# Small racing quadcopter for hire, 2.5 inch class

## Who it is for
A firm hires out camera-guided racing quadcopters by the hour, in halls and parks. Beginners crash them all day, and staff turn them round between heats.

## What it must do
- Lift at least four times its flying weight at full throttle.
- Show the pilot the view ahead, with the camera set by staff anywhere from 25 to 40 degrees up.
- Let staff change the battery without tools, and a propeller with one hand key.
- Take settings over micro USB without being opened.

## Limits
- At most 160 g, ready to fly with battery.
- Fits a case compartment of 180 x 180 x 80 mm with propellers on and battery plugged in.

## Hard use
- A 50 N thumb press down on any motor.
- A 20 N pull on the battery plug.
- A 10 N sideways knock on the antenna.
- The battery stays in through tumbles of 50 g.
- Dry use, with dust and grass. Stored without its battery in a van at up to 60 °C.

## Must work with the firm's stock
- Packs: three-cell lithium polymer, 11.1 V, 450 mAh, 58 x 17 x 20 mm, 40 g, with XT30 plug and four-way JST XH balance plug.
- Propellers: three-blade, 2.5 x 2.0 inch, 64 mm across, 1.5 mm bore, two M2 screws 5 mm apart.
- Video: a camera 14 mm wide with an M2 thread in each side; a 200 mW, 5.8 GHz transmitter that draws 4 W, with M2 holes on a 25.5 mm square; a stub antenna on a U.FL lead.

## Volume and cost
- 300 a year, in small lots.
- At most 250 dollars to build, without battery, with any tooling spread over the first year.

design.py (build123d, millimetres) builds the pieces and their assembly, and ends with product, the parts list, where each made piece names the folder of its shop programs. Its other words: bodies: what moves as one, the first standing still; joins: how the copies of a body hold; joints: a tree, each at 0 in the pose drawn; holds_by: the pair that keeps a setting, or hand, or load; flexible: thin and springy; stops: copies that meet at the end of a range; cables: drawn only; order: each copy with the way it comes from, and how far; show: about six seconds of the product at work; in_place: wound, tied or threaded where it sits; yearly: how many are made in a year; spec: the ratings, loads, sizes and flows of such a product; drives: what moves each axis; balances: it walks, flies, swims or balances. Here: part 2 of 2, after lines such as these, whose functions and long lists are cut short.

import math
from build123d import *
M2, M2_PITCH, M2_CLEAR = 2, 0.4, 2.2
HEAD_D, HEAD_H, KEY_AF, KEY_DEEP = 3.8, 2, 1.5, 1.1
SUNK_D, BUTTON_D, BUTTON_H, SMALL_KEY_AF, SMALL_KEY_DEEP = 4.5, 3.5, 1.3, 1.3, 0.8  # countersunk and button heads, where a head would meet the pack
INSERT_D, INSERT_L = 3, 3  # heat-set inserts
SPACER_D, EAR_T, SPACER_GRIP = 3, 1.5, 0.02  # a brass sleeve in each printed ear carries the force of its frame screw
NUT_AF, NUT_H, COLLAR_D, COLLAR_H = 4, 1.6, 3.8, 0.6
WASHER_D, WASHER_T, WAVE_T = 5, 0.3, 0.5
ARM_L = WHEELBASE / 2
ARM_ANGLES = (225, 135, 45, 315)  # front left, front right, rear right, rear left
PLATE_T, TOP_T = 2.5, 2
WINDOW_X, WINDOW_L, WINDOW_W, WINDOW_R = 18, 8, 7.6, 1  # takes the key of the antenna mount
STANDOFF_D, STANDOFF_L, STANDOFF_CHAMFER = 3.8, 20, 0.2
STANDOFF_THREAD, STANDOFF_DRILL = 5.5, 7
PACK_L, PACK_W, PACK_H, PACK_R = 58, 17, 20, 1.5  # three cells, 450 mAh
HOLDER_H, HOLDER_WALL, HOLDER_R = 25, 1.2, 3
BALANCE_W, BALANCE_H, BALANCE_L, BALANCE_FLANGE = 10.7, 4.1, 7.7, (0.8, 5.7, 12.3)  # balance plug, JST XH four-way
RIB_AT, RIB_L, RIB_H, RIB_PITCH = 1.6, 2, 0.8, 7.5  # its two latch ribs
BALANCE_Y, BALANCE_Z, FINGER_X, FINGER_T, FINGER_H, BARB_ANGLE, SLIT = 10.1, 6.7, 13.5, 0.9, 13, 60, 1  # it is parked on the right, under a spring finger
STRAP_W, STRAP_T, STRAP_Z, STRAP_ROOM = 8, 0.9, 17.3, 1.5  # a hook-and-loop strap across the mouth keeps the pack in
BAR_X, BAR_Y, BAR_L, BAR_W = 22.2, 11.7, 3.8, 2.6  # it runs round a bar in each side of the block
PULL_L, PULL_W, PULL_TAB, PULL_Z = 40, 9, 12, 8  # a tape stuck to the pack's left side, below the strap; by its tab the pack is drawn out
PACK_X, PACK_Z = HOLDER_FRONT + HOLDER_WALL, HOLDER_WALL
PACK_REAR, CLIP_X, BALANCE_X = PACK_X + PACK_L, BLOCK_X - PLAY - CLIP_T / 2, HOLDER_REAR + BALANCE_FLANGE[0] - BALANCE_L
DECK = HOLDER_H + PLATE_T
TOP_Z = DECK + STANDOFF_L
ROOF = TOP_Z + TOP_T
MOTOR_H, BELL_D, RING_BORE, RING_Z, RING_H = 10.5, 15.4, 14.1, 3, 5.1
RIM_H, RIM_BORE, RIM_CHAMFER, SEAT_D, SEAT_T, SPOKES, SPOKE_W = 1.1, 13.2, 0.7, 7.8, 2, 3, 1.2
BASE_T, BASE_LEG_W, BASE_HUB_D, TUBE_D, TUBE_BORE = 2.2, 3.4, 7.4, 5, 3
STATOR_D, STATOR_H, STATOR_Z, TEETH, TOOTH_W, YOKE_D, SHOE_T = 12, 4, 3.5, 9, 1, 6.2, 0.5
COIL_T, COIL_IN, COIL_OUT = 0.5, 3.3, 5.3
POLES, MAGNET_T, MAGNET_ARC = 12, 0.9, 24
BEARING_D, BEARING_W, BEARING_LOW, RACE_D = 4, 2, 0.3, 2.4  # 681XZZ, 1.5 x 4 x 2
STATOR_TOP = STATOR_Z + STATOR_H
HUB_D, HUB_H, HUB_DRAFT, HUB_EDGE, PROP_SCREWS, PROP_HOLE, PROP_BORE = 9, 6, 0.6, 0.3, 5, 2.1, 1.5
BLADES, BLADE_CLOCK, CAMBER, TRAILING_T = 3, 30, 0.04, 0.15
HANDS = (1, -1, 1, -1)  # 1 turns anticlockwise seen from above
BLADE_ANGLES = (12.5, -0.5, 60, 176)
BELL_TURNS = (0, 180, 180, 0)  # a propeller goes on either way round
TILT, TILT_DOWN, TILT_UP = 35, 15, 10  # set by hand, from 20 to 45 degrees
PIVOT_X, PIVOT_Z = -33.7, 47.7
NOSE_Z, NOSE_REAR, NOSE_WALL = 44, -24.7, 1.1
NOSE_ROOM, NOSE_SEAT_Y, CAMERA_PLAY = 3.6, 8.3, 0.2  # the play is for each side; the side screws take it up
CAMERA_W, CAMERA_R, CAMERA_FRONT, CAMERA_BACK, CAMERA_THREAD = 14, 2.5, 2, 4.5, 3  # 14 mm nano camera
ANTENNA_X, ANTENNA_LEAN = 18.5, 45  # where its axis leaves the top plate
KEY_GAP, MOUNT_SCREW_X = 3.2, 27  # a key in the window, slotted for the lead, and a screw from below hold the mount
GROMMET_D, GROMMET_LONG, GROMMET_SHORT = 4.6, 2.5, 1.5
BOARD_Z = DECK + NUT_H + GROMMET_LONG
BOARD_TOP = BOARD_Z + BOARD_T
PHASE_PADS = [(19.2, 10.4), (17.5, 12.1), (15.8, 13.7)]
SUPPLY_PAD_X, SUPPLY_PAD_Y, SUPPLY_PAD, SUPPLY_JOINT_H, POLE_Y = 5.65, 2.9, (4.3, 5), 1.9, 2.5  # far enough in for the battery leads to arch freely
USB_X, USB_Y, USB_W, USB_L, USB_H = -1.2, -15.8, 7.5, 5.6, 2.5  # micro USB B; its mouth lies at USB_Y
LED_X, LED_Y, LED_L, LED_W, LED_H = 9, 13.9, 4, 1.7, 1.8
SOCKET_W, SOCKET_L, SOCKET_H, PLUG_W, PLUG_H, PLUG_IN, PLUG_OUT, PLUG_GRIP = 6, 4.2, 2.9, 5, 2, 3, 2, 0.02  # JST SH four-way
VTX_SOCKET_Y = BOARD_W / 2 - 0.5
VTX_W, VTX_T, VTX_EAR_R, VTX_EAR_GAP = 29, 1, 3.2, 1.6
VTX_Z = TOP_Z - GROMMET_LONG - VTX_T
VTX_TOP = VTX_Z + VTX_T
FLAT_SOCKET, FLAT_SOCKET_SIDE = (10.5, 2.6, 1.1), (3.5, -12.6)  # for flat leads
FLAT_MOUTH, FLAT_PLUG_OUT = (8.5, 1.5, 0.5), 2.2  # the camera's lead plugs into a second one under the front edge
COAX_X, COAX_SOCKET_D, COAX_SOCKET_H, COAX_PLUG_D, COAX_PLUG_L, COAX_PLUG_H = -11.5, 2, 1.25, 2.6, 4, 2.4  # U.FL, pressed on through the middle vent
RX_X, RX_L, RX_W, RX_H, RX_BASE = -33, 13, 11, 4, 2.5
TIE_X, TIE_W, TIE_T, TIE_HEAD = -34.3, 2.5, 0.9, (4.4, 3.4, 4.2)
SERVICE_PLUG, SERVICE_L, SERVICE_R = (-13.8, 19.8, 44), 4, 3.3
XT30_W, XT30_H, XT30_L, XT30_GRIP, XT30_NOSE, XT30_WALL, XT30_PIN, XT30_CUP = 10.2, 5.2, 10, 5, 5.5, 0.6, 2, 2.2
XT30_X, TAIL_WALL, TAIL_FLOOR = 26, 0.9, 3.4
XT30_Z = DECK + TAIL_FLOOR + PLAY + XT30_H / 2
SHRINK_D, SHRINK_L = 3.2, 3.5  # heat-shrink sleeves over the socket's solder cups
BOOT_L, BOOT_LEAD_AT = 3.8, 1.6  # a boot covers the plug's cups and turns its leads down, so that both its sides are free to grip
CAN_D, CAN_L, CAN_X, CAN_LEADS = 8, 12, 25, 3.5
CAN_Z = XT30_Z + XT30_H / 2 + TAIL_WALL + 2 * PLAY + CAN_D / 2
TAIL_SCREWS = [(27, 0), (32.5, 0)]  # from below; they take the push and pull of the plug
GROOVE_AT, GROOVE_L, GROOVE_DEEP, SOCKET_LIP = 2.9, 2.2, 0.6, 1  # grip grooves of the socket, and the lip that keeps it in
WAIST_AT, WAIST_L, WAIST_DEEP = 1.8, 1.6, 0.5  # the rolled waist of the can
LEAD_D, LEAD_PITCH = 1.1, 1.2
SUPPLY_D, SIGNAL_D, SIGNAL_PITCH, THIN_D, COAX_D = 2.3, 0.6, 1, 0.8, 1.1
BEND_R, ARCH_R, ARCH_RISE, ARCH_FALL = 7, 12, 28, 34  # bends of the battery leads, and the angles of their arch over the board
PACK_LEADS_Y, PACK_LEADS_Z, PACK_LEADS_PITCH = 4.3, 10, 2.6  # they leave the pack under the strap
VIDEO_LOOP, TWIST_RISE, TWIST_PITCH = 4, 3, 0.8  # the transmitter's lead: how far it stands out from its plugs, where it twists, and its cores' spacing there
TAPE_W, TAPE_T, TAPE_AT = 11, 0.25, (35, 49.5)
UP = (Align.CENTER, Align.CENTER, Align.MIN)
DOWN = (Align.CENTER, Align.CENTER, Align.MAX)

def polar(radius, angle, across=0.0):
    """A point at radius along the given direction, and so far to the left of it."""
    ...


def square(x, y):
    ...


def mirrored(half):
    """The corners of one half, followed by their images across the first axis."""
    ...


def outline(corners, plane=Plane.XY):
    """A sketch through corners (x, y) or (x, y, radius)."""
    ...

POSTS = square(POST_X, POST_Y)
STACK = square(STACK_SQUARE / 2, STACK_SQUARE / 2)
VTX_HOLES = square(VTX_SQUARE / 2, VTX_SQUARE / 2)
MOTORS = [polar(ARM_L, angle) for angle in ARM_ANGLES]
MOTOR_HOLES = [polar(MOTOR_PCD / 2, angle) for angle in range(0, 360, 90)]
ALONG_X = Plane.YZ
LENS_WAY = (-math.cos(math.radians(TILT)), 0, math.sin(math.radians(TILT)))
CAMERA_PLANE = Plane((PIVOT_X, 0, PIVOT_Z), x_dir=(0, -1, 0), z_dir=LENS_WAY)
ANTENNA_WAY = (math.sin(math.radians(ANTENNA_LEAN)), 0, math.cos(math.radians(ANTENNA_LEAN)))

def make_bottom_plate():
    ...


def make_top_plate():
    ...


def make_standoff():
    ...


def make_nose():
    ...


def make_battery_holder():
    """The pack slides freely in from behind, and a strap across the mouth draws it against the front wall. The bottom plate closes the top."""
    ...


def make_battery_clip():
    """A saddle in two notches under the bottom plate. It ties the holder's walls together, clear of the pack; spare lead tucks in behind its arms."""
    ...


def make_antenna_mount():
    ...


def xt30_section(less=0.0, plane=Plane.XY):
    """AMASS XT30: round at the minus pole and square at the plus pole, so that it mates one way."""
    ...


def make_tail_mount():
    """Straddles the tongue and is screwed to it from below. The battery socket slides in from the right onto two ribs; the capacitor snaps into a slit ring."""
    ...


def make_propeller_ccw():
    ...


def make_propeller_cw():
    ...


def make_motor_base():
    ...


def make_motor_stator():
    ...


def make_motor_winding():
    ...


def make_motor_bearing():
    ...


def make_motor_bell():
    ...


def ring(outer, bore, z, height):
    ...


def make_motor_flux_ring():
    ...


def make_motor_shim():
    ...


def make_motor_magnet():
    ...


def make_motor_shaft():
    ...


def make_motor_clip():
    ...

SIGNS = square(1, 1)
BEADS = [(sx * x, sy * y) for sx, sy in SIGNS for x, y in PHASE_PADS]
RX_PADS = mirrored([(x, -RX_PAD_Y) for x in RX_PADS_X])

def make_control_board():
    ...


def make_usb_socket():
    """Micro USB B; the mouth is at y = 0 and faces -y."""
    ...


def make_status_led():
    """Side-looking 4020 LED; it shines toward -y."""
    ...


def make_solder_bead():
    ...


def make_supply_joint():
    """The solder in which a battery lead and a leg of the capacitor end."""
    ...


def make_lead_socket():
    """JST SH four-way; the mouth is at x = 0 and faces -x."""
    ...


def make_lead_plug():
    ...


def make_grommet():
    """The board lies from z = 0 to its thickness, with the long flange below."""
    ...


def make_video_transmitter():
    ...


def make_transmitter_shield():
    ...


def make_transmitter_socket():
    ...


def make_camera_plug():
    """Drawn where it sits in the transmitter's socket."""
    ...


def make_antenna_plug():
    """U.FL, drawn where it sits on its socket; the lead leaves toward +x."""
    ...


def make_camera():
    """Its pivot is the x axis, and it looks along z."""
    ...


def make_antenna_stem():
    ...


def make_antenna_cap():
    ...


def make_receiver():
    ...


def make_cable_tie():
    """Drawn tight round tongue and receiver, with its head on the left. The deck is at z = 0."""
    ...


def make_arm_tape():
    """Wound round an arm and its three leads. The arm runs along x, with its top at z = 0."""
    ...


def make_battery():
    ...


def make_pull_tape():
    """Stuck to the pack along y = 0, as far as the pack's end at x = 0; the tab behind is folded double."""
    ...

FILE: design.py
def make_battery_strap():
    """Sewn round the left bar; it crosses the end of the pack, passes round the right bar, and is drawn tight and closed on itself."""
    front, rear, inner, outer = BAR_X - BAR_L / 2, BAR_X + BAR_L / 2, BAR_Y - BAR_W / 2, BAR_Y + BAR_W / 2
    corner, bend = PACK_W / 2 - 0.35, BAR_W / 2 - 0.05
    both_layers = [(PACK_REAR, corner, PACK_R), (rear - 0.7, inner - STRAP_T), (front - STRAP_T, inner - STRAP_T, bend + STRAP_T), (front - STRAP_T, outer + STRAP_T, bend + STRAP_T),
                   (rear + 0.1, outer + STRAP_T, 2), (PACK_REAR + 2 * STRAP_T, corner + STRAP_T, 3)]
    eye = [(PACK_REAR, corner + 1), (rear - 0.6, inner), (front, inner, bend), (front, outer, bend), (rear - 0.25, outer, 1)]
    with BuildPart() as strap:
        extrude(outline(mirrored(both_layers)), STRAP_W / 2, both=True)
        for side in (-1, 1):
            extrude(outline([(x, side * y, *r) for x, y, *r in eye]), STRAP_W, both=True, mode=Mode.SUBTRACT)
    return strap.part


def poles(x):
    return [Plane((x, side * POLE_Y, 0), z_dir=(1, 0, 0)) for side in (-1, 1)]


def make_xt30_male():
    with BuildPart() as socket:
        extrude(xt30_section(0, ALONG_X), XT30_L)
        extrude(xt30_section(XT30_WALL, ALONG_X.offset(XT30_L)), -XT30_NOSE, mode=Mode.SUBTRACT)
        with Locations(*((GROOVE_AT, 0, side * XT30_H / 2) for side in (-1, 1))):
            Box(GROOVE_L, XT30_W, 2 * GROOVE_DEEP, mode=Mode.SUBTRACT)
        with Locations(*poles(-XT30_CUP)):
            Cylinder(XT30_PIN / 2, XT30_CUP + XT30_L - 1, align=UP)
    return socket.part


def make_xt30_female():
    with BuildPart() as plug:
        extrude(xt30_section(0, ALONG_X), XT30_GRIP)
        extrude(xt30_section(XT30_WALL, ALONG_X), -XT30_NOSE)
        with Locations(*poles(0)):
            Cylinder(XT30_PIN / 2, XT30_NOSE, align=DOWN, mode=Mode.SUBTRACT)
            Cylinder(XT30_PIN / 2, XT30_GRIP + XT30_CUP, align=UP)
    return plug.part


def make_socket_sleeve():
    with BuildPart() as sleeve:
        Cylinder(SHRINK_D / 2, SHRINK_L, align=UP)
        Hole(XT30_PIN / 2)
        with Locations((0, 0, XT30_CUP)):
            Cylinder(SUPPLY_D / 2, SHRINK_L, align=UP, mode=Mode.SUBTRACT)
    return sleeve.part


def make_plug_boot():
    with BuildPart() as boot:
        extrude(xt30_section(0, ALONG_X), BOOT_L)
        chamfer(boot.edges().group_by(Axis.X)[-1], 0.5)
        with Locations(*poles(0)):
            Cylinder(XT30_PIN / 2, XT30_CUP, align=UP, mode=Mode.SUBTRACT)
        with Locations((BOOT_LEAD_AT, -POLE_Y), (BOOT_LEAD_AT, POLE_Y)):
            Cylinder(SUPPLY_D / 2, XT30_H, align=DOWN, mode=Mode.SUBTRACT)
    return boot.part


def make_capacitor():
    with BuildPart() as can:
        with Locations(ALONG_X):
            Cylinder(CAN_D / 2, CAN_L, align=UP)
        fillet(can.edges().filter_by(GeomType.CIRCLE), 0.5)
        with BuildSketch(ALONG_X.offset(WAIST_AT)):
            Circle(CAN_D)
            Circle(CAN_D / 2 - WAIST_DEEP, mode=Mode.SUBTRACT)
        extrude(amount=WAIST_L, mode=Mode.SUBTRACT)
        with Locations(ALONG_X.offset(CAN_L)):
            Cylinder(CAN_D / 2 - 1, 0.2, align=DOWN, mode=Mode.SUBTRACT)
    return can.part


def make_balance_plug():
    """JST XH four-way. Its tip is at x = 0, and its plain face at y = 0."""
    with BuildPart() as plug:
        Box(BALANCE_L, BALANCE_H, BALANCE_W, align=(Align.MIN, Align.MIN, Align.CENTER))
        with Locations((BALANCE_L, BALANCE_H / 2)):
            Box(*BALANCE_FLANGE, align=(Align.MAX, Align.CENTER, Align.CENTER))
        rib = [(RIB_AT, BALANCE_H), (RIB_AT + RIB_L, BALANCE_H), (RIB_AT + RIB_L, BALANCE_H + RIB_H), (RIB_AT + 0.7 * RIB_L, BALANCE_H + RIB_H)]
        for side in (-1, 1):
            extrude(outline(rib, Plane.XY.offset(side * RIB_PITCH / 2)), RIB_H / 2, both=True)
    return plug.part


def make_service_plug():
    with BuildPart() as plug:
        Box(SERVICE_L, 3, 2.4)
        chamfer(plug.edges(), 0.3)
    return plug.part


def make_service_lead():
    """A short two-core pigtail from the plug's back to the transmitter's edge, drawn as one rigid piece"""
    x, y = SERVICE_L / 2 + 0.2, VTX_W / 2 - SERVICE_PLUG[1]
    with BuildPart() as lead:
        with BuildLine():
            FilletPolyline((SERVICE_L / 2, 0), (x + SERVICE_R, 0), (x + SERVICE_R, y), radius=SERVICE_R)
        with BuildSketch(ALONG_X.offset(SERVICE_L / 2)):
            SlotOverall(2 * LEAD_D, LEAD_D, rotation=90)
        sweep()
    return lead.part


# ---------------------------------------------------------------- fasteners
def make_screw(length):
    with BuildPart() as screw:
        Cylinder(HEAD_D / 2, HEAD_H, align=UP)
        Cylinder(M2 / 2, length, align=DOWN)
        ends = screw.edges().filter_by(GeomType.CIRCLE).sort_by(Axis.Z)
        chamfer([ends[0], ends[-1]], 0.2)
        with BuildSketch(Plane.XY.offset(HEAD_H)):
            RegularPolygon(KEY_AF / 2, 6, major_radius=False)
        extrude(amount=-KEY_DEEP, mode=Mode.SUBTRACT)
    return screw.part


def make_sunk_screw(length):
    """Its origin is the middle of its flat top."""
    with BuildPart() as screw:
        Cylinder(M2 / 2, length, align=DOWN)
        chamfer(screw.edges().filter_by(GeomType.CIRCLE).sort_by(Axis.Z)[0], 0.2)
        Cone(M2 / 2, SUNK_D / 2, (SUNK_D - M2) / 2, align=DOWN)
        with BuildSketch():
            RegularPolygon(SMALL_KEY_AF / 2, 6, major_radius=False)
        extrude(amount=-SMALL_KEY_DEEP, mode=Mode.SUBTRACT)
    return screw.part


def make_button_screw(length):
    with BuildPart() as screw:
        with BuildSketch(Plane.XZ):
            with BuildLine():
                Polyline((M2 / 2, BUTTON_H), (0, BUTTON_H), (0, -length), (M2 / 2 - 0.2, -length), (M2 / 2, 0.2 - length), (M2 / 2, 0), (BUTTON_D / 2, 0), (BUTTON_D / 2, 0.25))
                RadiusArc((M2 / 2, BUTTON_H), (BUTTON_D / 2, 0.25), M2)
            make_face()
        revolve(axis=Axis.Z)
        with BuildSketch(Plane.XY.offset(BUTTON_H)):
            RegularPolygon(SMALL_KEY_AF / 2, 6, major_radius=False)
        extrude(amount=-SMALL_KEY_DEEP, mode=Mode.SUBTRACT)
    return screw.part


def make_insert():
    return ring(INSERT_D, M2, -INSERT_L, INSERT_L)


def make_spacer():
    return ring(SPACER_D, M2_CLEAR, 0, EAR_T)


def make_nut():
    with BuildPart() as nut:
        with BuildSketch():
            RegularPolygon(NUT_AF / 2, 6, major_radius=False)
            Circle(M2 / 2, mode=Mode.SUBTRACT)
        extrude(amount=NUT_H)
    return nut.part


def make_lock_nut():
    with BuildPart() as nut:
        add(make_nut())
        add(ring(COLLAR_D, M2, NUT_H, COLLAR_H))
    return nut.part


def make_wave_washer():
    return ring(WASHER_D, M2_CLEAR, 0, WAVE_T)


def make_washer():
    return ring(WASHER_D, M2_CLEAR, 0, WASHER_T)


if __name__ == "__main__":
    def hung(x, y, z):
        return Location((x, y, z), (180, 0, 0))

    stators = [Location((x, y, DECK)) for x, y in MOTORS]
    hubs = [Location((x, y, DECK + MOTOR_H), (0, 0, angle)) for (x, y), angle in zip(MOTORS, BLADE_ANGLES)]
    bells = [at * Rot(0, 0, angle + hand * BLADE_CLOCK + turn) for at, angle, hand, turn in zip(stators, BLADE_ANGLES, HANDS, BELL_TURNS)]
    sockets = [Location((RX_X + RX_L / 2, 0, DECK + RX_BASE), (0, 0, 180)), Location((0, VTX_SOCKET_Y, BOARD_TOP), (0, 0, -90)), hung(0, VTX_W / 2, VTX_Z) * Rot(0, 0, 90)]
    camera_socket = hung((FLAT_SOCKET[1] - VTX_W) / 2, 0, VTX_Z) * Rot(0, 0, -90)
    antenna = Location((ANTENNA_X, 0, ROOF), (0, ANTENNA_LEAN, 0))
    screw = {length: make_screw(length) for length in (4, 5, 6, 8, 10)}
    sunk, button = {length: make_sunk_screw(length) for length in (5, 12)}, make_button_screw(8)
    mount_seats = [*((x, y, HOLDER_H, PLATE_T) for x, y in TAIL_SCREWS), (MOUNT_SCREW_X, 0, TOP_Z, TOP_T)]
    pivots = [Location((PIVOT_X, side * NOSE_SEAT_Y, PIVOT_Z), (-90 * side, 0, 0)) for side in (-1, 1)]
    motor_seats = [hung(x + u, y + v, HOLDER_H) for x, y in MOTORS for u, v in MOTOR_HOLES]
    nut, lock_nut, washer, wave_washer = make_nut(), make_lock_nut(), make_washer(), make_wave_washer()
    insert, spacer, joint, sleeve = make_insert(), make_spacer(), make_supply_joint(), make_socket_sleeve()
    standoff, grommet, tape = make_standoff(), make_grommet(), make_arm_tape()
    base, stator, winding, bearing = make_motor_base(), make_motor_stator(), make_motor_winding(), make_motor_bearing()
    bell, flux_ring, magnet, shaft, shim, clip = make_motor_bell(), make_motor_flux_ring(), make_motor_magnet(), make_motor_shaft(), make_motor_shim(), make_motor_clip()
    ccw, cw, led, bead, socket, plug = make_propeller_ccw(), make_propeller_cw(), make_status_led(), make_solder_bead(), make_lead_socket(), make_lead_plug()

    assembly = Compound(children=[
        Location((0, 0, HOLDER_H)) * make_bottom_plate(),  # Bottom plate-1
        Location((0, 0, TOP_Z)) * make_top_plate(),  # Top plate-1
        *[Location((x, y, DECK)) * standoff for x, y in POSTS],  # Standoff
        Location() * make_nose(),  # Nose-1
        Location() * make_battery_holder(),  # Battery holder-1
        Location((CLIP_X, 0, 0), (90, 90, 0)) * make_battery_clip(),  # Battery clip-1
        Location((0, 0, ROOF)) * make_antenna_mount(),  # Antenna mount-1
        Location((0, 0, DECK)) * make_tail_mount(),  # Tail mount-1
        *[at * ccw for at in hubs[0::2]],  # Propeller CCW
        *[at * cw for at in hubs[1::2]],  # Propeller CW
        *[at * base for at in stators],  # Motor base
        *[at * stator for at in stators],  # Motor stator
        *[at * winding for at in stators],  # Motor winding
        *[at * Pos(0, 0, z) * bearing for at in stators for z in (BEARING_LOW, STATOR_TOP - BEARING_W)],  # Motor bearing
        *[at * bell for at in bells],  # Motor bell
        *[at * flux_ring for at in bells],  # Motor flux ring
        *[at * Rot(0, 0, k * 360 / POLES) * magnet for at in bells for k in range(POLES)],  # Motor magnet
        *[at * shaft for at in bells],  # Motor shaft
        *[at * shim for at in bells],  # Motor shim
        *[at * clip for at in bells],  # Motor clip
        Location((0, 0, BOARD_Z)) * make_control_board(),  # Control board-1
        Location((USB_X, USB_Y, BOARD_TOP)) * make_usb_socket(),  # USB socket-1
        *[Location((x, y, BOARD_TOP), (0, 0, 180 * (y > 0))) * led for x, y in square(LED_X, LED_Y)],  # Status LED
        *[Location((x, y, BOARD_TOP)) * bead for x, y in BEADS],  # Solder bead
        *[Location((SUPPLY_PAD_X, side * SUPPLY_PAD_Y, BOARD_TOP)) * joint for side in (-1, 1)],  # Supply joint
        *[at * socket for at in sockets],  # Lead socket
        *[at * plug for at in sockets],  # Lead plug
        *[Location((x, y, BOARD_Z)) * grommet for x, y in STACK],  # Grommet
        *[hung(x, y, VTX_TOP) * grommet for x, y in VTX_HOLES],  # Grommet
        Location((0, 0, VTX_Z)) * make_video_transmitter(),  # Video transmitter-1
        Location((0, 0, VTX_Z)) * make_transmitter_shield(),  # Transmitter shield-1
        Location((*FLAT_SOCKET_SIDE, VTX_TOP)) * make_transmitter_socket(),  # Transmitter socket-1
        camera_socket * make_transmitter_socket(),  # Transmitter socket-2
        camera_socket * make_camera_plug(),  # Camera plug-1
        Location((COAX_X, 0, VTX_TOP)) * make_antenna_plug(),  # Antenna plug-1
        Location(SERVICE_PLUG) * make_service_plug(),  # Service plug-1
        Location(SERVICE_PLUG) * make_service_lead(),  # Service lead-1
        CAMERA_PLANE.location * make_camera(),  # Camera-1
        antenna * make_antenna_stem(),  # Antenna stem-1
        antenna * make_antenna_cap(),  # Antenna cap-1
        Location((RX_X, 0, DECK)) * make_receiver(),  # Receiver-1
        Location((TIE_X, 0, DECK)) * make_cable_tie(),  # Cable tie-1
        *[Location((*polar(at, angle), DECK), (0, 0, angle)) * tape for angle in ARM_ANGLES for at in TAPE_AT],  # Arm tape
        Location((XT30_X, 0, XT30_Z)) * make_xt30_male(),  # Battery socket-1
        *[Location((XT30_X, side * POLE_Y, XT30_Z), (0, -90, 0)) * sleeve for side in (-1, 1)],  # Socket sleeve
        Location((XT30_X + XT30_L, 0, XT30_Z)) * make_xt30_female(),  # Battery plug-1
        Location((XT30_X + XT30_L + XT30_GRIP, 0, XT30_Z)) * make_plug_boot(),  # Plug boot-1
        Location((CAN_X, 0, CAN_Z)) * make_capacitor(),  # Capacitor-1
        Location((PACK_X, 0, PACK_Z)) * make_battery(),  # Battery-1
        Location((PACK_REAR, -PACK_W / 2, PULL_Z)) * make_pull_tape(),  # Pull tape-1
        Location((0, 0, STRAP_Z)) * make_battery_strap(),  # Battery strap-1
        Location((BALANCE_X, BALANCE_Y, BALANCE_Z)) * make_balance_plug(),  # Balance plug-1
        *[at * Pos(0, 0, WASHER_T) * screw[5] for at in motor_seats],  # Motor screw
        *[at * Pos(side * PROP_SCREWS / 2, 0, MOTOR_H + HUB_H) * screw[8] for at in bells for side in (-1, 1)],  # Propeller screw
        *[hung(x, y, HOLDER_H) * sunk[12] for x, y in STACK],  # Stack screw
        *[hung(x, y, z) * sunk[5] for x, y, z, _ in mount_seats],  # Mount screw
        *[hung(x, y, z + plate) * insert for x, y, z, plate in mount_seats],  # Insert
        *[Location((x, y, ROOF)) * screw[10] for x, y in VTX_HOLES],  # Transmitter screw
        *[hung(x, y, HOLDER_H - EAR_T - WASHER_T) * button for x, y in POSTS],  # Frame screw
        *[Location((x, y, ROOF + EAR_T + WASHER_T)) * screw[8] for x, y in POSTS[:2]],  # Front screw
        *[Location((x, y, ROOF)) * screw[6] for x, y in POSTS[2:]],  # Rear screw
        *[at * Pos(0, 0, WAVE_T) * screw[4] for at in pivots],  # Camera screw
        *[at * wave_washer for at in pivots],  # Wave washer
        *[Location((x, y, ROOF + EAR_T)) * washer for x, y in POSTS[:2]],  # Washer
        *[at * washer for at in motor_seats],  # Washer
        *[hung(x, y, HOLDER_H - EAR_T) * washer for x, y in POSTS],  # Washer
        *[hung(x, y, HOLDER_H) * spacer for x, y in POSTS],  # Spacer
        *[Location((x, y, ROOF)) * spacer for x, y in POSTS[:2]],  # Spacer
        *[Location((x, y, DECK)) * nut for x, y in STACK],  # Nut
        *[Location((x, y, BOARD_TOP + GROMMET_SHORT)) * lock_nut for x, y in STACK],  # Lock nut
        *[hung(x, y, VTX_Z - GROMMET_SHORT) * lock_nut for x, y in VTX_HOLES],  # Lock nut
    ])


# ---------------------------------------------------------------- product
def copies(name, first, last=None):
    """Copies 1 to first, or first to last."""
    return [f"{name}-{k}" for k in (range(first, last + 1) if last else range(1, first + 1))]


def of_motor(k, **pieces):
    """The copies that belong to motor k (0 to 3); pieces gives how many of each a motor has."""
    return [c for name, n in pieces.items() for c in copies(name.replace("_", " "), k * n + 1, k * n + n)]


def tapped(*holes):
    return [{"male": False, "d": M2, "pitch": M2_PITCH, "from": start, "to": end} for start, end in holes]


def on_arm(angle, along, across, z, lean=(1, 0, 0)):
    """A cable point on an arm, with its direction as (along, across, up)."""
    return ["frame", [*polar(along, angle, across), z], [*polar(lean[0], angle, lean[1]), lean[2]]]


def cable(d, colour, *points, first="frame"):
    return {"d": d, "finish": f"{colour} silicone", "through": [[first if k == 0 else "frame", list(at), list(way)] for k, (at, way) in enumerate(points)]}


def motor_lead(angle, sx, sy, k):
    """From pad k of a corner of the board, down to the arm, and under the tape to the winding."""
    x, y = PHASE_PADS[k]
    across, low = (k - 1) * LEAD_PITCH * sx * sy, DECK + LEAD_D / 2 + 0.05
    start = ["frame", [sx * (x + 0.4), sy * (y + 0.4), BOARD_TOP + LEAD_D / 2 + 0.05], [sx * 0.55, sy * 0.83, -0.15]]
    return {"d": LEAD_D, "finish": "black silicone", "through": [
        start, on_arm(angle, TAPE_AT[0] - TAPE_W / 2 + 0.5, across, low), on_arm(angle, TAPE_AT[1] + TAPE_W / 2, across, low),
        on_arm(angle, ARM_L - COIL_OUT + 0.6, across * 0.9, DECK + STATOR_Z - COIL_T - 0.5, (1, 0, 0.6))]}


def bends(start, heading, *turns):
    """Cable points in an upright plane along x: from start, at heading (degrees from +x toward +z), through bends (radius, degrees)."""
    (x, y, z), points = start, []
    for radius, angle in ((0, 0), *turns):
        across = math.copysign(radius, angle)
        (u, w), (du, dw) = polar(0, heading, across), polar(0, heading + angle, across)
        x, z, heading = x + u - du, z + w - dw, heading + angle
        points.append(((x, y, z), (polar(1, heading)[0], 0, polar(1, heading)[1])))
    return points


def supply_lead(colour, side):
    """From a cup of the battery socket, in a free arch over the board, down into its solder joint."""
    y = side * POLE_Y
    return cable(SUPPLY_D, colour, ((XT30_X - XT30_CUP, y, XT30_Z), AHEAD), *bends((XT30_X - SHRINK_L, y, XT30_Z), 180, (BEND_R, -ARCH_RISE), (ARCH_R, ARCH_RISE), (ARCH_R, ARCH_FALL)))


def battery_lead(colour, side):
    """From a cup of the battery plug, down behind the tongue, to the end of the pack."""
    x, y, home = XT30_X + XT30_L + XT30_GRIP + BOOT_LEAD_AT, side * POLE_Y, PACK_LEADS_Y + side * PACK_LEADS_PITCH / 2
    return cable(SUPPLY_D, colour, ((x, y, XT30_Z), BELOW), ((x, y, XT30_Z - XT30_H / 2), BELOW), *bends((x, home, PACK_LEADS_Z + BEND_R), -90, (BEND_R, -90)), ((PACK_REAR, home, PACK_LEADS_Z), AHEAD))


def receiver_lead(colour, y, pad_x, pad_y):
    """From the receiver's plug, in a loop, down onto its pad."""
    x, z = RX_X + RX_L / 2 + PLUG_OUT, DECK + RX_BASE + SOCKET_H / 2
    r = 3 * SIGNAL_D
    crest = ((x + r + pad_x) / 2, (y + pad_y) / 2, z + 2 * r + (pad_x - x - r) / 2)
    return cable(SIGNAL_D, colour, ((x, y, z), BEHIND), ((x + r, y, z + r), ABOVE), (crest, (pad_x - x - r, pad_y - y, 0)), ((pad_x, pad_y, BOARD_TOP + r / 2), BELOW), ((pad_x, pad_y, BOARD_TOP), BELOW))


def video_lead(colour, x):
    """From a pin of the control board's socket to the same pin of the transmitter's. That socket hangs upside down, so the lead makes a half twist."""
    low, high = VTX_SOCKET_Y + PLUG_OUT, VTX_W / 2 + PLUG_OUT
    twist = ((0, low + VIDEO_LOOP + x * TWIST_PITCH / SIGNAL_PITCH, PLUG_Z + TWIST_RISE), (x, 0, VIDEO_LOOP))
    flat = ((x, high + VIDEO_LOOP / 2, VTX_PLUG_Z - VIDEO_LOOP / 4), (0, -1, 1))
    return cable(SIGNAL_D, colour, ((-x, low, PLUG_Z), RIGHT), twist, flat, ((x, high, VTX_PLUG_Z), LEFT))


ROTORS = ["front left", "front right", "rear right", "rear left"]
PROPELLERS = ["Propeller CCW-1", "Propeller CW-1", "Propeller CCW-2", "Propeller CW-2"]
STILL = dict(Motor_base=1, Motor_stator=1, Motor_winding=1, Motor_bearing=2)
TURNING = dict(Motor_bell=1, Motor_flux_ring=1, Motor_magnet=POLES, Motor_shaft=1, Motor_shim=1, Motor_clip=1)
MOTOR = "brushless outrunner motor 1204, 5000 KV, shaft 1.5, 12.6 V, 7.5 A peak"
VTX = "digital video transmitter 5.8 GHz 200 mW, 7 to 13 V 4 W, holes 25.5 x 25.5"
ANTENNA = "stub antenna 5.8 GHz, circular, on a U.FL lead"
PROPELLER = "three-blade propeller 2.5 x 2.0 inch, 1.5 mm T-mount"
XT30_SOCKET, XT30_PLUG = "XT30U-M connector on 18 AWG tails, cups sleeved, 30 A peak", "XT30U-F connector with a right-angle boot, 30 A peak"
PIGTAIL = "two-way pigtail with JST SH plug, for the transmitter's service port"
KV, RATED_A, PEAK_A, TOP_RPM = 5000, 4.5, 7.5, 35000  # at full throttle a propeller takes 11 mN m and lifts 1.7 N; it hovers near 16000 rpm
TORQUE_PER_A = 60 / (2 * math.pi * KV)
ABOVE, BELOW, AHEAD, BEHIND, LEFT, RIGHT = [0, 0, 1], [0, 0, -1], [-1, 0, 0], [1, 0, 0], [0, -1, 0], [0, 1, 0]
AMBER = "translucent #b06a24 plastic"
POLARITY = [("red", 1), ("black", -1)]
WIRES = [(colour, (k - 1.5) * SIGNAL_PITCH) for k, colour in enumerate(("red", "black", "yellow", "white"))]
PLUG_Z, VTX_PLUG_Z, FLAT_Z, COAX_Z = BOARD_TOP + SOCKET_H / 2, VTX_Z - SOCKET_H / 2, VTX_Z - FLAT_SOCKET[2] / 2, VTX_TOP + COAX_PLUG_H - COAX_D / 2 - 0.1
BALANCE_MID = BALANCE_Y + BALANCE_H / 2

product = {
    "name": "2.5 inch FPV racing quadcopter",
    "yearly": 300,
    "pieces": {
        "Bottom plate": {"folder": "bottom_plate", "material": "aluminium 7075-T6", "finish": "black anodised"},
        "Top plate": {"folder": "top_plate", "material": "aluminium 7075-T6", "finish": "black anodised"},
        "Standoff": {"folder": "standoff", "material": "aluminium 6061-T6", "finish": "#4a7a2c anodised aluminium",
                     "threads": tapped(([0, 0, 0], [0, 0, STANDOFF_THREAD]), ([0, 0, STANDOFF_L], [0, 0, STANDOFF_L - STANDOFF_THREAD]))},
        "Nose": {"folder": "nose", "material": "PETG", "finish": "#17a819 plastic"},
        "Battery holder": {"folder": "battery_holder", "material": "PETG", "finish": "#0b6b42 plastic"},
        "Battery clip": {"folder": "battery_clip", "material": "PETG", "finish": "#17a819 plastic"},
        "Antenna mount": {"folder": "antenna_mount", "material": "PETG", "finish": "clear"},
        "Tail mount": {"folder": "tail_mount", "material": "PETG", "finish": "clear"},
        "Control board": {"folder": "control_board", "material": "FR4", "finish": "black"},
        "Propeller CCW": {"bought": f"{PROPELLER}, anticlockwise", "material": "PC", "finish": AMBER, "grams": 0.9},
        "Propeller CW": {"bought": f"{PROPELLER}, clockwise", "material": "PC", "finish": AMBER, "grams": 0.9},
        "Motor base": {"bought": MOTOR, "material": "aluminium 7075", "finish": "black anodised", "grams": 0.5, "threads": tapped(*(([x, y, 0], [x, y, BASE_T]) for x, y in MOTOR_HOLES))},
        "Motor stator": {"bought": MOTOR, "material": "silicon steel", "finish": "dark grey paint", "grams": 1.3},
        "Motor winding": {"bought": MOTOR, "material": "copper", "finish": "copper", "grams": 0.7},
        "Motor bearing": {"bought": MOTOR, "material": "bearing steel", "finish": "steel", "grams": 0.13},
        "Motor bell": {"bought": MOTOR, "material": "aluminium 7075", "finish": "#b09a28 anodised aluminium", "grams": 0.5,
                       "threads": tapped(*(([x, 0, MOTOR_H], [x, 0, MOTOR_H - SEAT_T]) for x in (-PROP_SCREWS / 2, PROP_SCREWS / 2)))},
        "Motor flux ring": {"bought": MOTOR, "material": "steel", "finish": "#7a3590 paint", "grams": 1.2},
        "Motor magnet": {"bought": MOTOR, "material": "neodymium", "finish": "nickel", "grams": 0.07},
        "Motor shaft": {"bought": MOTOR, "material": "hardened steel", "finish": "steel", "grams": 0.2},
        "Motor shim": {"bought": MOTOR, "material": "brass", "finish": "brass", "grams": 0.005},
        "Motor clip": {"bought": MOTOR, "material": "spring steel", "finish": "blackened steel", "grams": 0.01},
        "USB socket": {"bought": "micro USB B board socket", "material": "stainless steel", "finish": "nickel", "grams": 0.25},
        "Status LED": {"bought": "side-looking LED WS2812B-4020, 5 V", "material": "plastic", "finish": "white plastic", "grams": 0.03},
        "Solder bead": {"bought": "solder SAC305", "material": "tin", "finish": "tin", "grams": 0.02},
        "Supply joint": {"bought": "solder SAC305", "material": "tin", "finish": "tin", "grams": 0.15},
        "Lead socket": {"bought": "JST SH board socket SM04B-SRSS-TB, four-way", "material": "nylon", "finish": "white plastic", "grams": 0.1},
        "Lead plug": {"bought": "JST SH plug SHR-04V, four-way", "material": "nylon", "finish": "white plastic", "grams": 0.05},
        "Grommet": {"bought": "silicone board grommet M2, for a 3 mm hole", "material": "silicone", "finish": "black rubber", "grams": 0.07},
        "Video transmitter": {"bought": VTX, "material": "FR4", "finish": "#15150f plastic", "grams": 3.7},
        "Transmitter shield": {"bought": VTX, "material": "nickel silver", "finish": "nickel", "grams": 0.6},
        "Transmitter socket": {"bought": VTX, "material": "brass", "finish": "brass", "grams": 0.1},
        "Service plug": {"bought": PIGTAIL, "material": "nylon", "finish": "white plastic", "grams": 0.05},
        "Service lead": {"bought": PIGTAIL, "material": "copper", "finish": "#8a2418 plastic", "grams": 0.05},

        "Camera": {"bought": "FPV nano camera 14 x 14, 3.3 V 0.5 W", "material": "plastic", "finish": "black plastic", "grams": 2.5,
                   "threads": tapped(*(([side * CAMERA_W / 2, 0, 0], [side * (CAMERA_W / 2 - CAMERA_THREAD), 0, 0]) for side in (-1, 1)))},
        "Camera plug": {"bought": "20-way micro coaxial plug on the camera's lead", "material": "brass", "finish": "nickel", "grams": 0.05},
        "Antenna plug": {"bought": "U.FL plug on the antenna's lead", "material": "brass", "finish": "gold", "grams": 0.05},
        "Antenna stem": {"bought": ANTENNA, "material": "plastic", "finish": "black plastic", "grams": 0.6},
        "Antenna cap": {"bought": ANTENNA, "material": "plastic", "finish": "#a3161a plastic", "grams": 0.9},
        "Receiver": {"bought": "radio receiver 2.4 GHz with ceramic aerial, 5 V 0.3 W, sleeved", "material": "FR4", "finish": "#4c4c42 plastic", "grams": 0.9},
        "Cable tie": {"bought": "cable tie 2.5 x 100, nylon, 80 N", "material": "nylon", "finish": "#c4c6c4 plastic", "grams": 0.12, "flexible": True},
        "Arm tape": {"bought": "cloth adhesive tape, 11 mm", "material": "fabric", "finish": "black fabric", "grams": 0.07, "flexible": True},
        "Battery socket": {"bought": XT30_SOCKET, "material": "nylon", "finish": "#e0a83a plastic", "grams": 0.8},
        "Socket sleeve": {"bought": XT30_SOCKET, "material": "polyolefin", "finish": "black plastic", "grams": 0.02},
        "Battery plug": {"bought": XT30_PLUG, "material": "nylon", "finish": "#e0a83a plastic", "grams": 0.8},
        "Plug boot": {"bought": XT30_PLUG, "material": "PVC", "finish": "black plastic", "grams": 0.2},
        "Capacitor": {"bought": "electrolytic capacitor 330 uF 25 V, 8 x 12", "material": "aluminium", "finish": "black plastic", "grams": 1},
        "Battery": {"bought": "lithium polymer battery 3S 11.1 V 450 mAh 75C, 58 x 17 x 20", "material": "lithium polymer", "finish": "dark grey plastic", "grams": 40},
        "Pull tape": {"bought": "cloth adhesive tape, 9 mm", "material": "fabric", "finish": "black fabric", "grams": 0.15, "flexible": True},
        "Battery strap": {"bought": "hook-and-loop battery strap 8 x 110", "material": "fabric", "finish": "black fabric", "grams": 0.5, "flexible": True},
        "Balance plug": {"bought": "JST XH plug XHP-4, four-way", "material": "nylon", "finish": "white plastic", "grams": 0.3},
        # The screws that go into motors and standoffs carry a nylon locking patch, as liquid threadlocker cracks PC
        "Motor screw": {"bought": "ISO4762 M2x5", "finish": "stainless steel"},
        "Propeller screw": {"bought": "ISO4762 M2x8", "finish": "stainless steel"},
        "Stack screw": {"bought": "ISO10642 M2x12", "finish": "stainless steel"},
        "Mount screw": {"bought": "ISO10642 M2x5", "finish": "stainless steel"},
        "Insert": {"bought": "INSERT M2x3", "finish": "brass"},
        "Transmitter screw": {"bought": "ISO4762 M2x10", "finish": "stainless steel"},
        "Frame screw": {"bought": "button head socket screw M2x8", "material": "stainless steel", "finish": "stainless steel", "grams": 0.25,
                        "threads": [{"male": True, "d": M2, "pitch": M2_PITCH, "from": [0, 0, 0], "to": [0, 0, -8]}]},
        "Spacer": {"bought": "round spacer M2 x 1.5, bore 2.2, outside 3, brass", "material": "brass", "finish": "brass", "grams": 0.04},
        "Front screw": {"bought": "ISO4762 M2x8", "finish": "stainless steel"},
        "Rear screw": {"bought": "ISO4762 M2x6", "finish": "stainless steel"},
        "Camera screw": {"bought": "ISO4762 M2x4", "finish": "stainless steel"},
        "Washer": {"bought": "ISO7089 M2", "finish": "stainless steel"},
        "Wave washer": {"bought": "DIN137 M2", "finish": "stainless steel"},
        "Nut": {"bought": "ISO4032 M2", "finish": "blackened steel"},
        "Lock nut": {"bought": "ISO10511 M2", "finish": "blackened steel"},
    },
    "bodies": {
        "frame": ["Bottom plate-1"],
        **{f"{name} rotor": [PROPELLERS[k], *of_motor(k, **TURNING, Propeller_screw=2)] for k, name in enumerate(ROTORS)},
        "camera": ["Camera-1", *copies("Camera screw", 2)],
    },
    "joins": [
        *([part, "Control board-1", "solder"] for part in ["USB socket-1", *copies("Status LED", 4), "Lead socket-2", *copies("Solder bead", 12), *copies("Supply joint", 2)]),
        ["Lead socket-1", "Receiver-1", "solder"], ["Lead socket-3", "Video transmitter-1", "solder"],
        # These plugs hold by their own contact springs and friction locks, as sold
        *([f"Lead plug-{k}", f"Lead socket-{k}", "press"] for k in (1, 2, 3)), ["Battery plug-1", "Battery socket-1", "press"],
        ["Camera plug-1", "Transmitter socket-2", "press"], ["Antenna plug-1", "Video transmitter-1", "press"],
        *([tape, "Bottom plate-1", "glue"] for tape in copies("Arm tape", 8)),
        ["Cable tie-1", "Bottom plate-1", "tie"], ["Cable tie-1", "Receiver-1", "tie"],
        ["Capacitor-1", "Tail mount-1", "snap"], ["Battery socket-1", "Tail mount-1", "snap"], ["Balance plug-1", "Battery holder-1", "snap"],
        ["Insert-1", "Tail mount-1", "press"], ["Insert-2", "Tail mount-1", "press"], ["Insert-3", "Antenna mount-1", "press"],
        *([f"Spacer-{k}", "Battery holder-1" if k <= 4 else "Nose-1", "press"] for k in range(1, 7)),
        ["Antenna stem-1", "Antenna mount-1", "glue"],  # antenna and mount are changed together
        ["Battery strap-1", "Battery holder-1", "tie"], ["Battery strap-1", "Battery-1", "tie"],
        ["Pull tape-1", "Battery-1", "glue"],
        ["Service lead-1", "Video transmitter-1", "solder"],
    ],
    "joints": [
        *({"name": name, "type": "hinge", "on": "frame", "moves": f"{name} rotor", "at": [*MOTORS[k], DECK], "axis": ABOVE} for k, name in enumerate(ROTORS)),
        # The two side screws draw the nose's cheeks onto the camera; they are slackened to set it
        {"name": "camera tilt", "type": "hinge", "on": "frame", "moves": "camera", "at": [PIVOT_X, 0, PIVOT_Z], "axis": [0, 1, 0], "range": [-TILT_DOWN, TILT_UP], "holds_by": ["Camera-1", "Nose-1"]},
    ],
    "stops": [{"joint": "camera tilt", "at": at, "between": ["Camera-1", "Nose-1"]} for at in (-TILT_DOWN, TILT_UP)],
    "drives": [{"joint": name, "by": [f"Motor stator-{k + 1}", f"Motor flux ring-{k + 1}"], "rated": round(RATED_A * TORQUE_PER_A, 4), "peak": round(PEAK_A * TORQUE_PER_A, 4), "speed": TOP_RPM * 6, "brake": False}
               for k, name in enumerate(ROTORS)],
    "balances": True,
    # Supply rails
    #   battery, 11.1 V (12.6 V full), capped at 28 A and about 3 A in the hover: by 18 AWG leads and the XT30 pair to the control board, with the capacitor across its pads
    #   5 V, 1 A, from the board's step-down converter: the speed controllers' processors, and through a diode the logic rail
    #   logic rail, 4.7 V, 0.3 A, through one diode from that converter and another from USB, so that USB reaches neither the bridges nor their processors: receiver, LEDs
    #   3.3 V, 0.5 A, from the logic rail by a regulator: flight processor, gyro and current amplifier
    # Pack and main rail have no fuse or cut-out: the processor reads the pack's volts and current, caps the current at 28 A and warns the pilot
    # Each motor (7.5 A peak, cooled by its propeller): its own three-phase bridge on the board (35 A transistors, 2 A gate drivers), by its three 26 AWG leads; no brake, no encoder
    # Video transmitter (battery volts, 0.4 A, behind a 1.5 A fuse): four-way lead from the right socket, pin to pin (1 supply, red; 2 ground, black; 3 data to it, yellow; 4 data from it, white). It feeds the camera and, by coaxial lead, the antenna
    # Receiver (5 V, 0.06 A): four-way lead from the front pads to its socket. The radio's disarm switch, or a lost link, stops all four bridges
    "cables": [
        *(motor_lead(angle, sx, sy, k) for angle, (sx, sy) in zip(ARM_ANGLES, SIGNS) for k in range(3)),
        *(supply_lead(colour, side) for colour, side in POLARITY),
        *(cable(THIN_D, colour, ((CAN_X, side * CAN_LEADS / 2, CAN_Z), AHEAD), ((SUPPLY_PAD_X - 1, side * SUPPLY_PAD_Y, BOARD_TOP + SUPPLY_JOINT_H / 2), (-1, 0, -2))) for colour, side in POLARITY),
        *(battery_lead(colour, side) for colour, side in POLARITY),
        cable(1, "white", ((PACK_REAR, POLE_Y, BALANCE_Z), BEHIND), ((PACK_REAR + 5, (POLE_Y + BALANCE_MID) / 2, BALANCE_Z), RIGHT), ((BALANCE_X + BALANCE_L, BALANCE_MID, BALANCE_Z), AHEAD)),  # four cores drawn as one
        *(receiver_lead(*wire, *pad) for wire, pad in zip(WIRES, RX_PADS)),
        *(video_lead(*wire) for wire in WIRES),
        # The camera's lead hangs in a loop, long enough for its tilt and for the plug to be drawn
        cable(THIN_D, "black", (CAMERA_PLANE.from_local_coords((0, 0, -CAMERA_BACK)), [-v for v in LENS_WAY]), ((NOSE_REAR + 1.5, 0, FLAT_Z - 4.8), BEHIND),
              ((NOSE_REAR + 4.3, 0, FLAT_Z - 2.4), (1, 0, 3)), ((-VTX_W / 2 - FLAT_PLUG_OUT, 0, FLAT_Z), BEHIND), first="camera"),
        # The antenna's lead runs forward under the middle vent, in a bow
        cable(COAX_D, "black", ((ANTENNA_X, 0, ROOF), [-v for v in ANTENNA_WAY]), ((WINDOW_X - WINDOW_L / 2 - 0.5, 0, COAX_Z), AHEAD), ((2, 1.7, COAX_Z), AHEAD), ((COAX_X + COAX_PLUG_L, 0, COAX_Z), AHEAD)),
    ],
    "order": [
        {"put": ["Bottom plate-1"]},
        {"put": copies("Stack screw", 4), "from": BELOW, "travel": 15},
        {"put": copies("Nut", 4), "from": ABOVE, "travel": 12},
        *({"put": of_motor(k, **STILL, **TURNING), "from": ABOVE, "travel": 10} for k in range(4)),
        {"put": copies("Washer", 3, 18), "from": BELOW, "travel": 4},
        {"put": copies("Motor screw", 16), "from": BELOW, "travel": 8},
        {"group": "board", "steps": [
            {"put": ["Control board-1"]},
            {"put": ["USB socket-1", *copies("Status LED", 4), "Lead socket-2"], "from": ABOVE, "travel": 6},
            {"put": copies("Grommet", 4), "from": BELOW, "travel": 6},
        ]},
        {"put": ["@board"], "from": ABOVE, "travel": 12},
        {"put": copies("Lock nut", 4), "from": ABOVE, "travel": 6},
        {"put": copies("Solder bead", 12), "from": ABOVE, "travel": 4},
        {"put": copies("Arm tape", 8), "in_place": "wound"},
        {"group": "tail", "steps": [
            {"put": ["Tail mount-1"]},
            {"put": copies("Insert", 2), "from": BELOW, "travel": 6},
            {"put": ["Battery socket-1", *copies("Socket sleeve", 2)], "from": RIGHT, "travel": 13},
            {"put": ["Capacitor-1"], "from": BEHIND, "travel": 13},
        ]},
        {"put": ["@tail"], "from": ABOVE, "travel": 10},
        {"put": copies("Mount screw", 2), "from": BELOW, "travel": 8},
        {"put": copies("Supply joint", 2), "from": ABOVE, "travel": 4},
        {"group": "receiver", "steps": [
            {"put": ["Receiver-1"]},
            {"put": ["Lead socket-1"], "from": ABOVE, "travel": 4},
            {"put": ["Lead plug-1"], "from": BEHIND, "travel": 4},
        ]},
        {"put": ["@receiver"], "from": ABOVE, "travel": 10},
        {"put": ["Cable tie-1"], "in_place": "tied"},
        {"put": copies("Standoff", 4), "from": ABOVE, "travel": 20},
        {"group": "holder", "steps": [
            {"put": ["Battery holder-1"]},
            {"put": copies("Spacer", 4), "from": ABOVE, "travel": 4},
            {"put": ["Battery clip-1"], "from": ABOVE, "travel": 25},
        ]},
        {"put": ["@holder"], "from": BELOW, "travel": 10},
        {"put": copies("Washer", 19, 22), "from": BELOW, "travel": 26},
        {"put": copies("Frame screw", 4), "from": BELOW, "travel": 34},
        {"group": "top", "steps": [
            {"put": ["Top plate-1"]},
            {"group": "antenna", "steps": [
                {"put": ["Antenna mount-1"]},
                {"put": ["Insert-3"], "from": BELOW, "travel": 6},
                {"put": ["Antenna stem-1", "Antenna cap-1"], "from": ANTENNA_WAY, "travel": 16},
            ]},
            {"put": ["@antenna"], "from": ABOVE, "travel": 6},
            {"put": ["Mount screw-3"], "from": BELOW, "travel": 8},
            {"put": copies("Transmitter screw", 4), "from": ABOVE, "travel": 12},
            {"group": "transmitter", "steps": [
                {"put": ["Video transmitter-1", "Transmitter shield-1", *copies("Transmitter socket", 2)]},
                {"put": ["Lead socket-3"], "from": BELOW, "travel": 4},
                {"put": copies("Grommet", 5, 8), "from": ABOVE, "travel": 6},
                {"put": ["Service lead-1", "Service plug-1"], "from": RIGHT, "travel": 6},
            ]},
            {"put": ["@transmitter"], "from": BELOW, "travel": 12},
            {"put": copies("Lock nut", 5, 8), "from": BELOW, "travel": 6},
            {"put": ["Antenna plug-1"], "from": ABOVE, "travel": 6},
            {"group": "nose", "steps": [
                {"put": ["Nose-1"]},
                {"put": copies("Spacer", 5, 6), "from": ABOVE, "travel": 10},
                {"put": ["Camera-1"], "from": [-v for v in LENS_WAY], "travel": 22},
                {"put": ["Wave washer-1"], "from": LEFT, "travel": 6},
                {"put": ["Wave washer-2"], "from": RIGHT, "travel": 6},
                {"put": ["Camera screw-1"], "from": LEFT, "travel": 10},
                {"put": ["Camera screw-2"], "from": RIGHT, "travel": 10},
            ]},
            {"put": ["@nose"], "from": AHEAD, "travel": 12},
            {"put": ["Camera plug-1"], "from": AHEAD, "travel": 3},
        ]},
        {"put": ["@top"], "from": ABOVE, "travel": 15},
        {"put": ["Washer-1"], "from": LEFT, "travel": 8},
        {"put": ["Washer-2"], "from": RIGHT, "travel": 8},
        {"put": [*copies("Front screw", 2), *copies("Rear screw", 2)], "from": ABOVE, "travel": 14},
        {"put": copies("Lead plug", 2, 3), "from": RIGHT, "travel": 6},
        {"put": PROPELLERS, "from": ABOVE, "travel": 10},
        {"put": copies("Propeller screw", 8), "from": ABOVE, "travel": 10},
        {"group": "pack", "steps": [
            {"put": ["Battery-1"]},
            {"put": ["Pull tape-1"], "from": LEFT, "travel": 6},
        ]},
        {"put": ["@pack"], "from": BEHIND, "travel": 62},
        {"put": ["Battery strap-1"], "in_place": "threaded"},
        {"put": ["Balance plug-1"], "from": BEHIND, "travel": 8},
        {"put": ["Battery plug-1", "Plug boot-1"], "from": BEHIND, "travel": 8},
    ],
    "show": [
        {"move": {"camera tilt": -TILT_DOWN}, "seconds": 0.8},
        {"move": {name: hand * 360 for name, hand in zip(ROTORS, HANDS)}, "seconds": 1.4},
        {"move": {name: hand * 2520 for name, hand in zip(ROTORS, HANDS)}, "seconds": 3, "steady": True},
        {"move": {"camera tilt": 0, **{name: hand * 2880 for name, hand in zip(ROTORS, HANDS)}}, "seconds": 1},
    ],
    "spec": {
        "grams": 145,
        "volts": 11.1,
        "loads": [  # a thumb on a motor, a pull on the battery plug, a knock on the antenna
            {"on": "Motor base-1", "newtons": 50, "way": BELOW}, {"on": "Battery socket-1", "newtons": 20, "way": BEHIND}, {"on": "Antenna cap-1", "newtons": 10, "way": RIGHT}],
    },
}
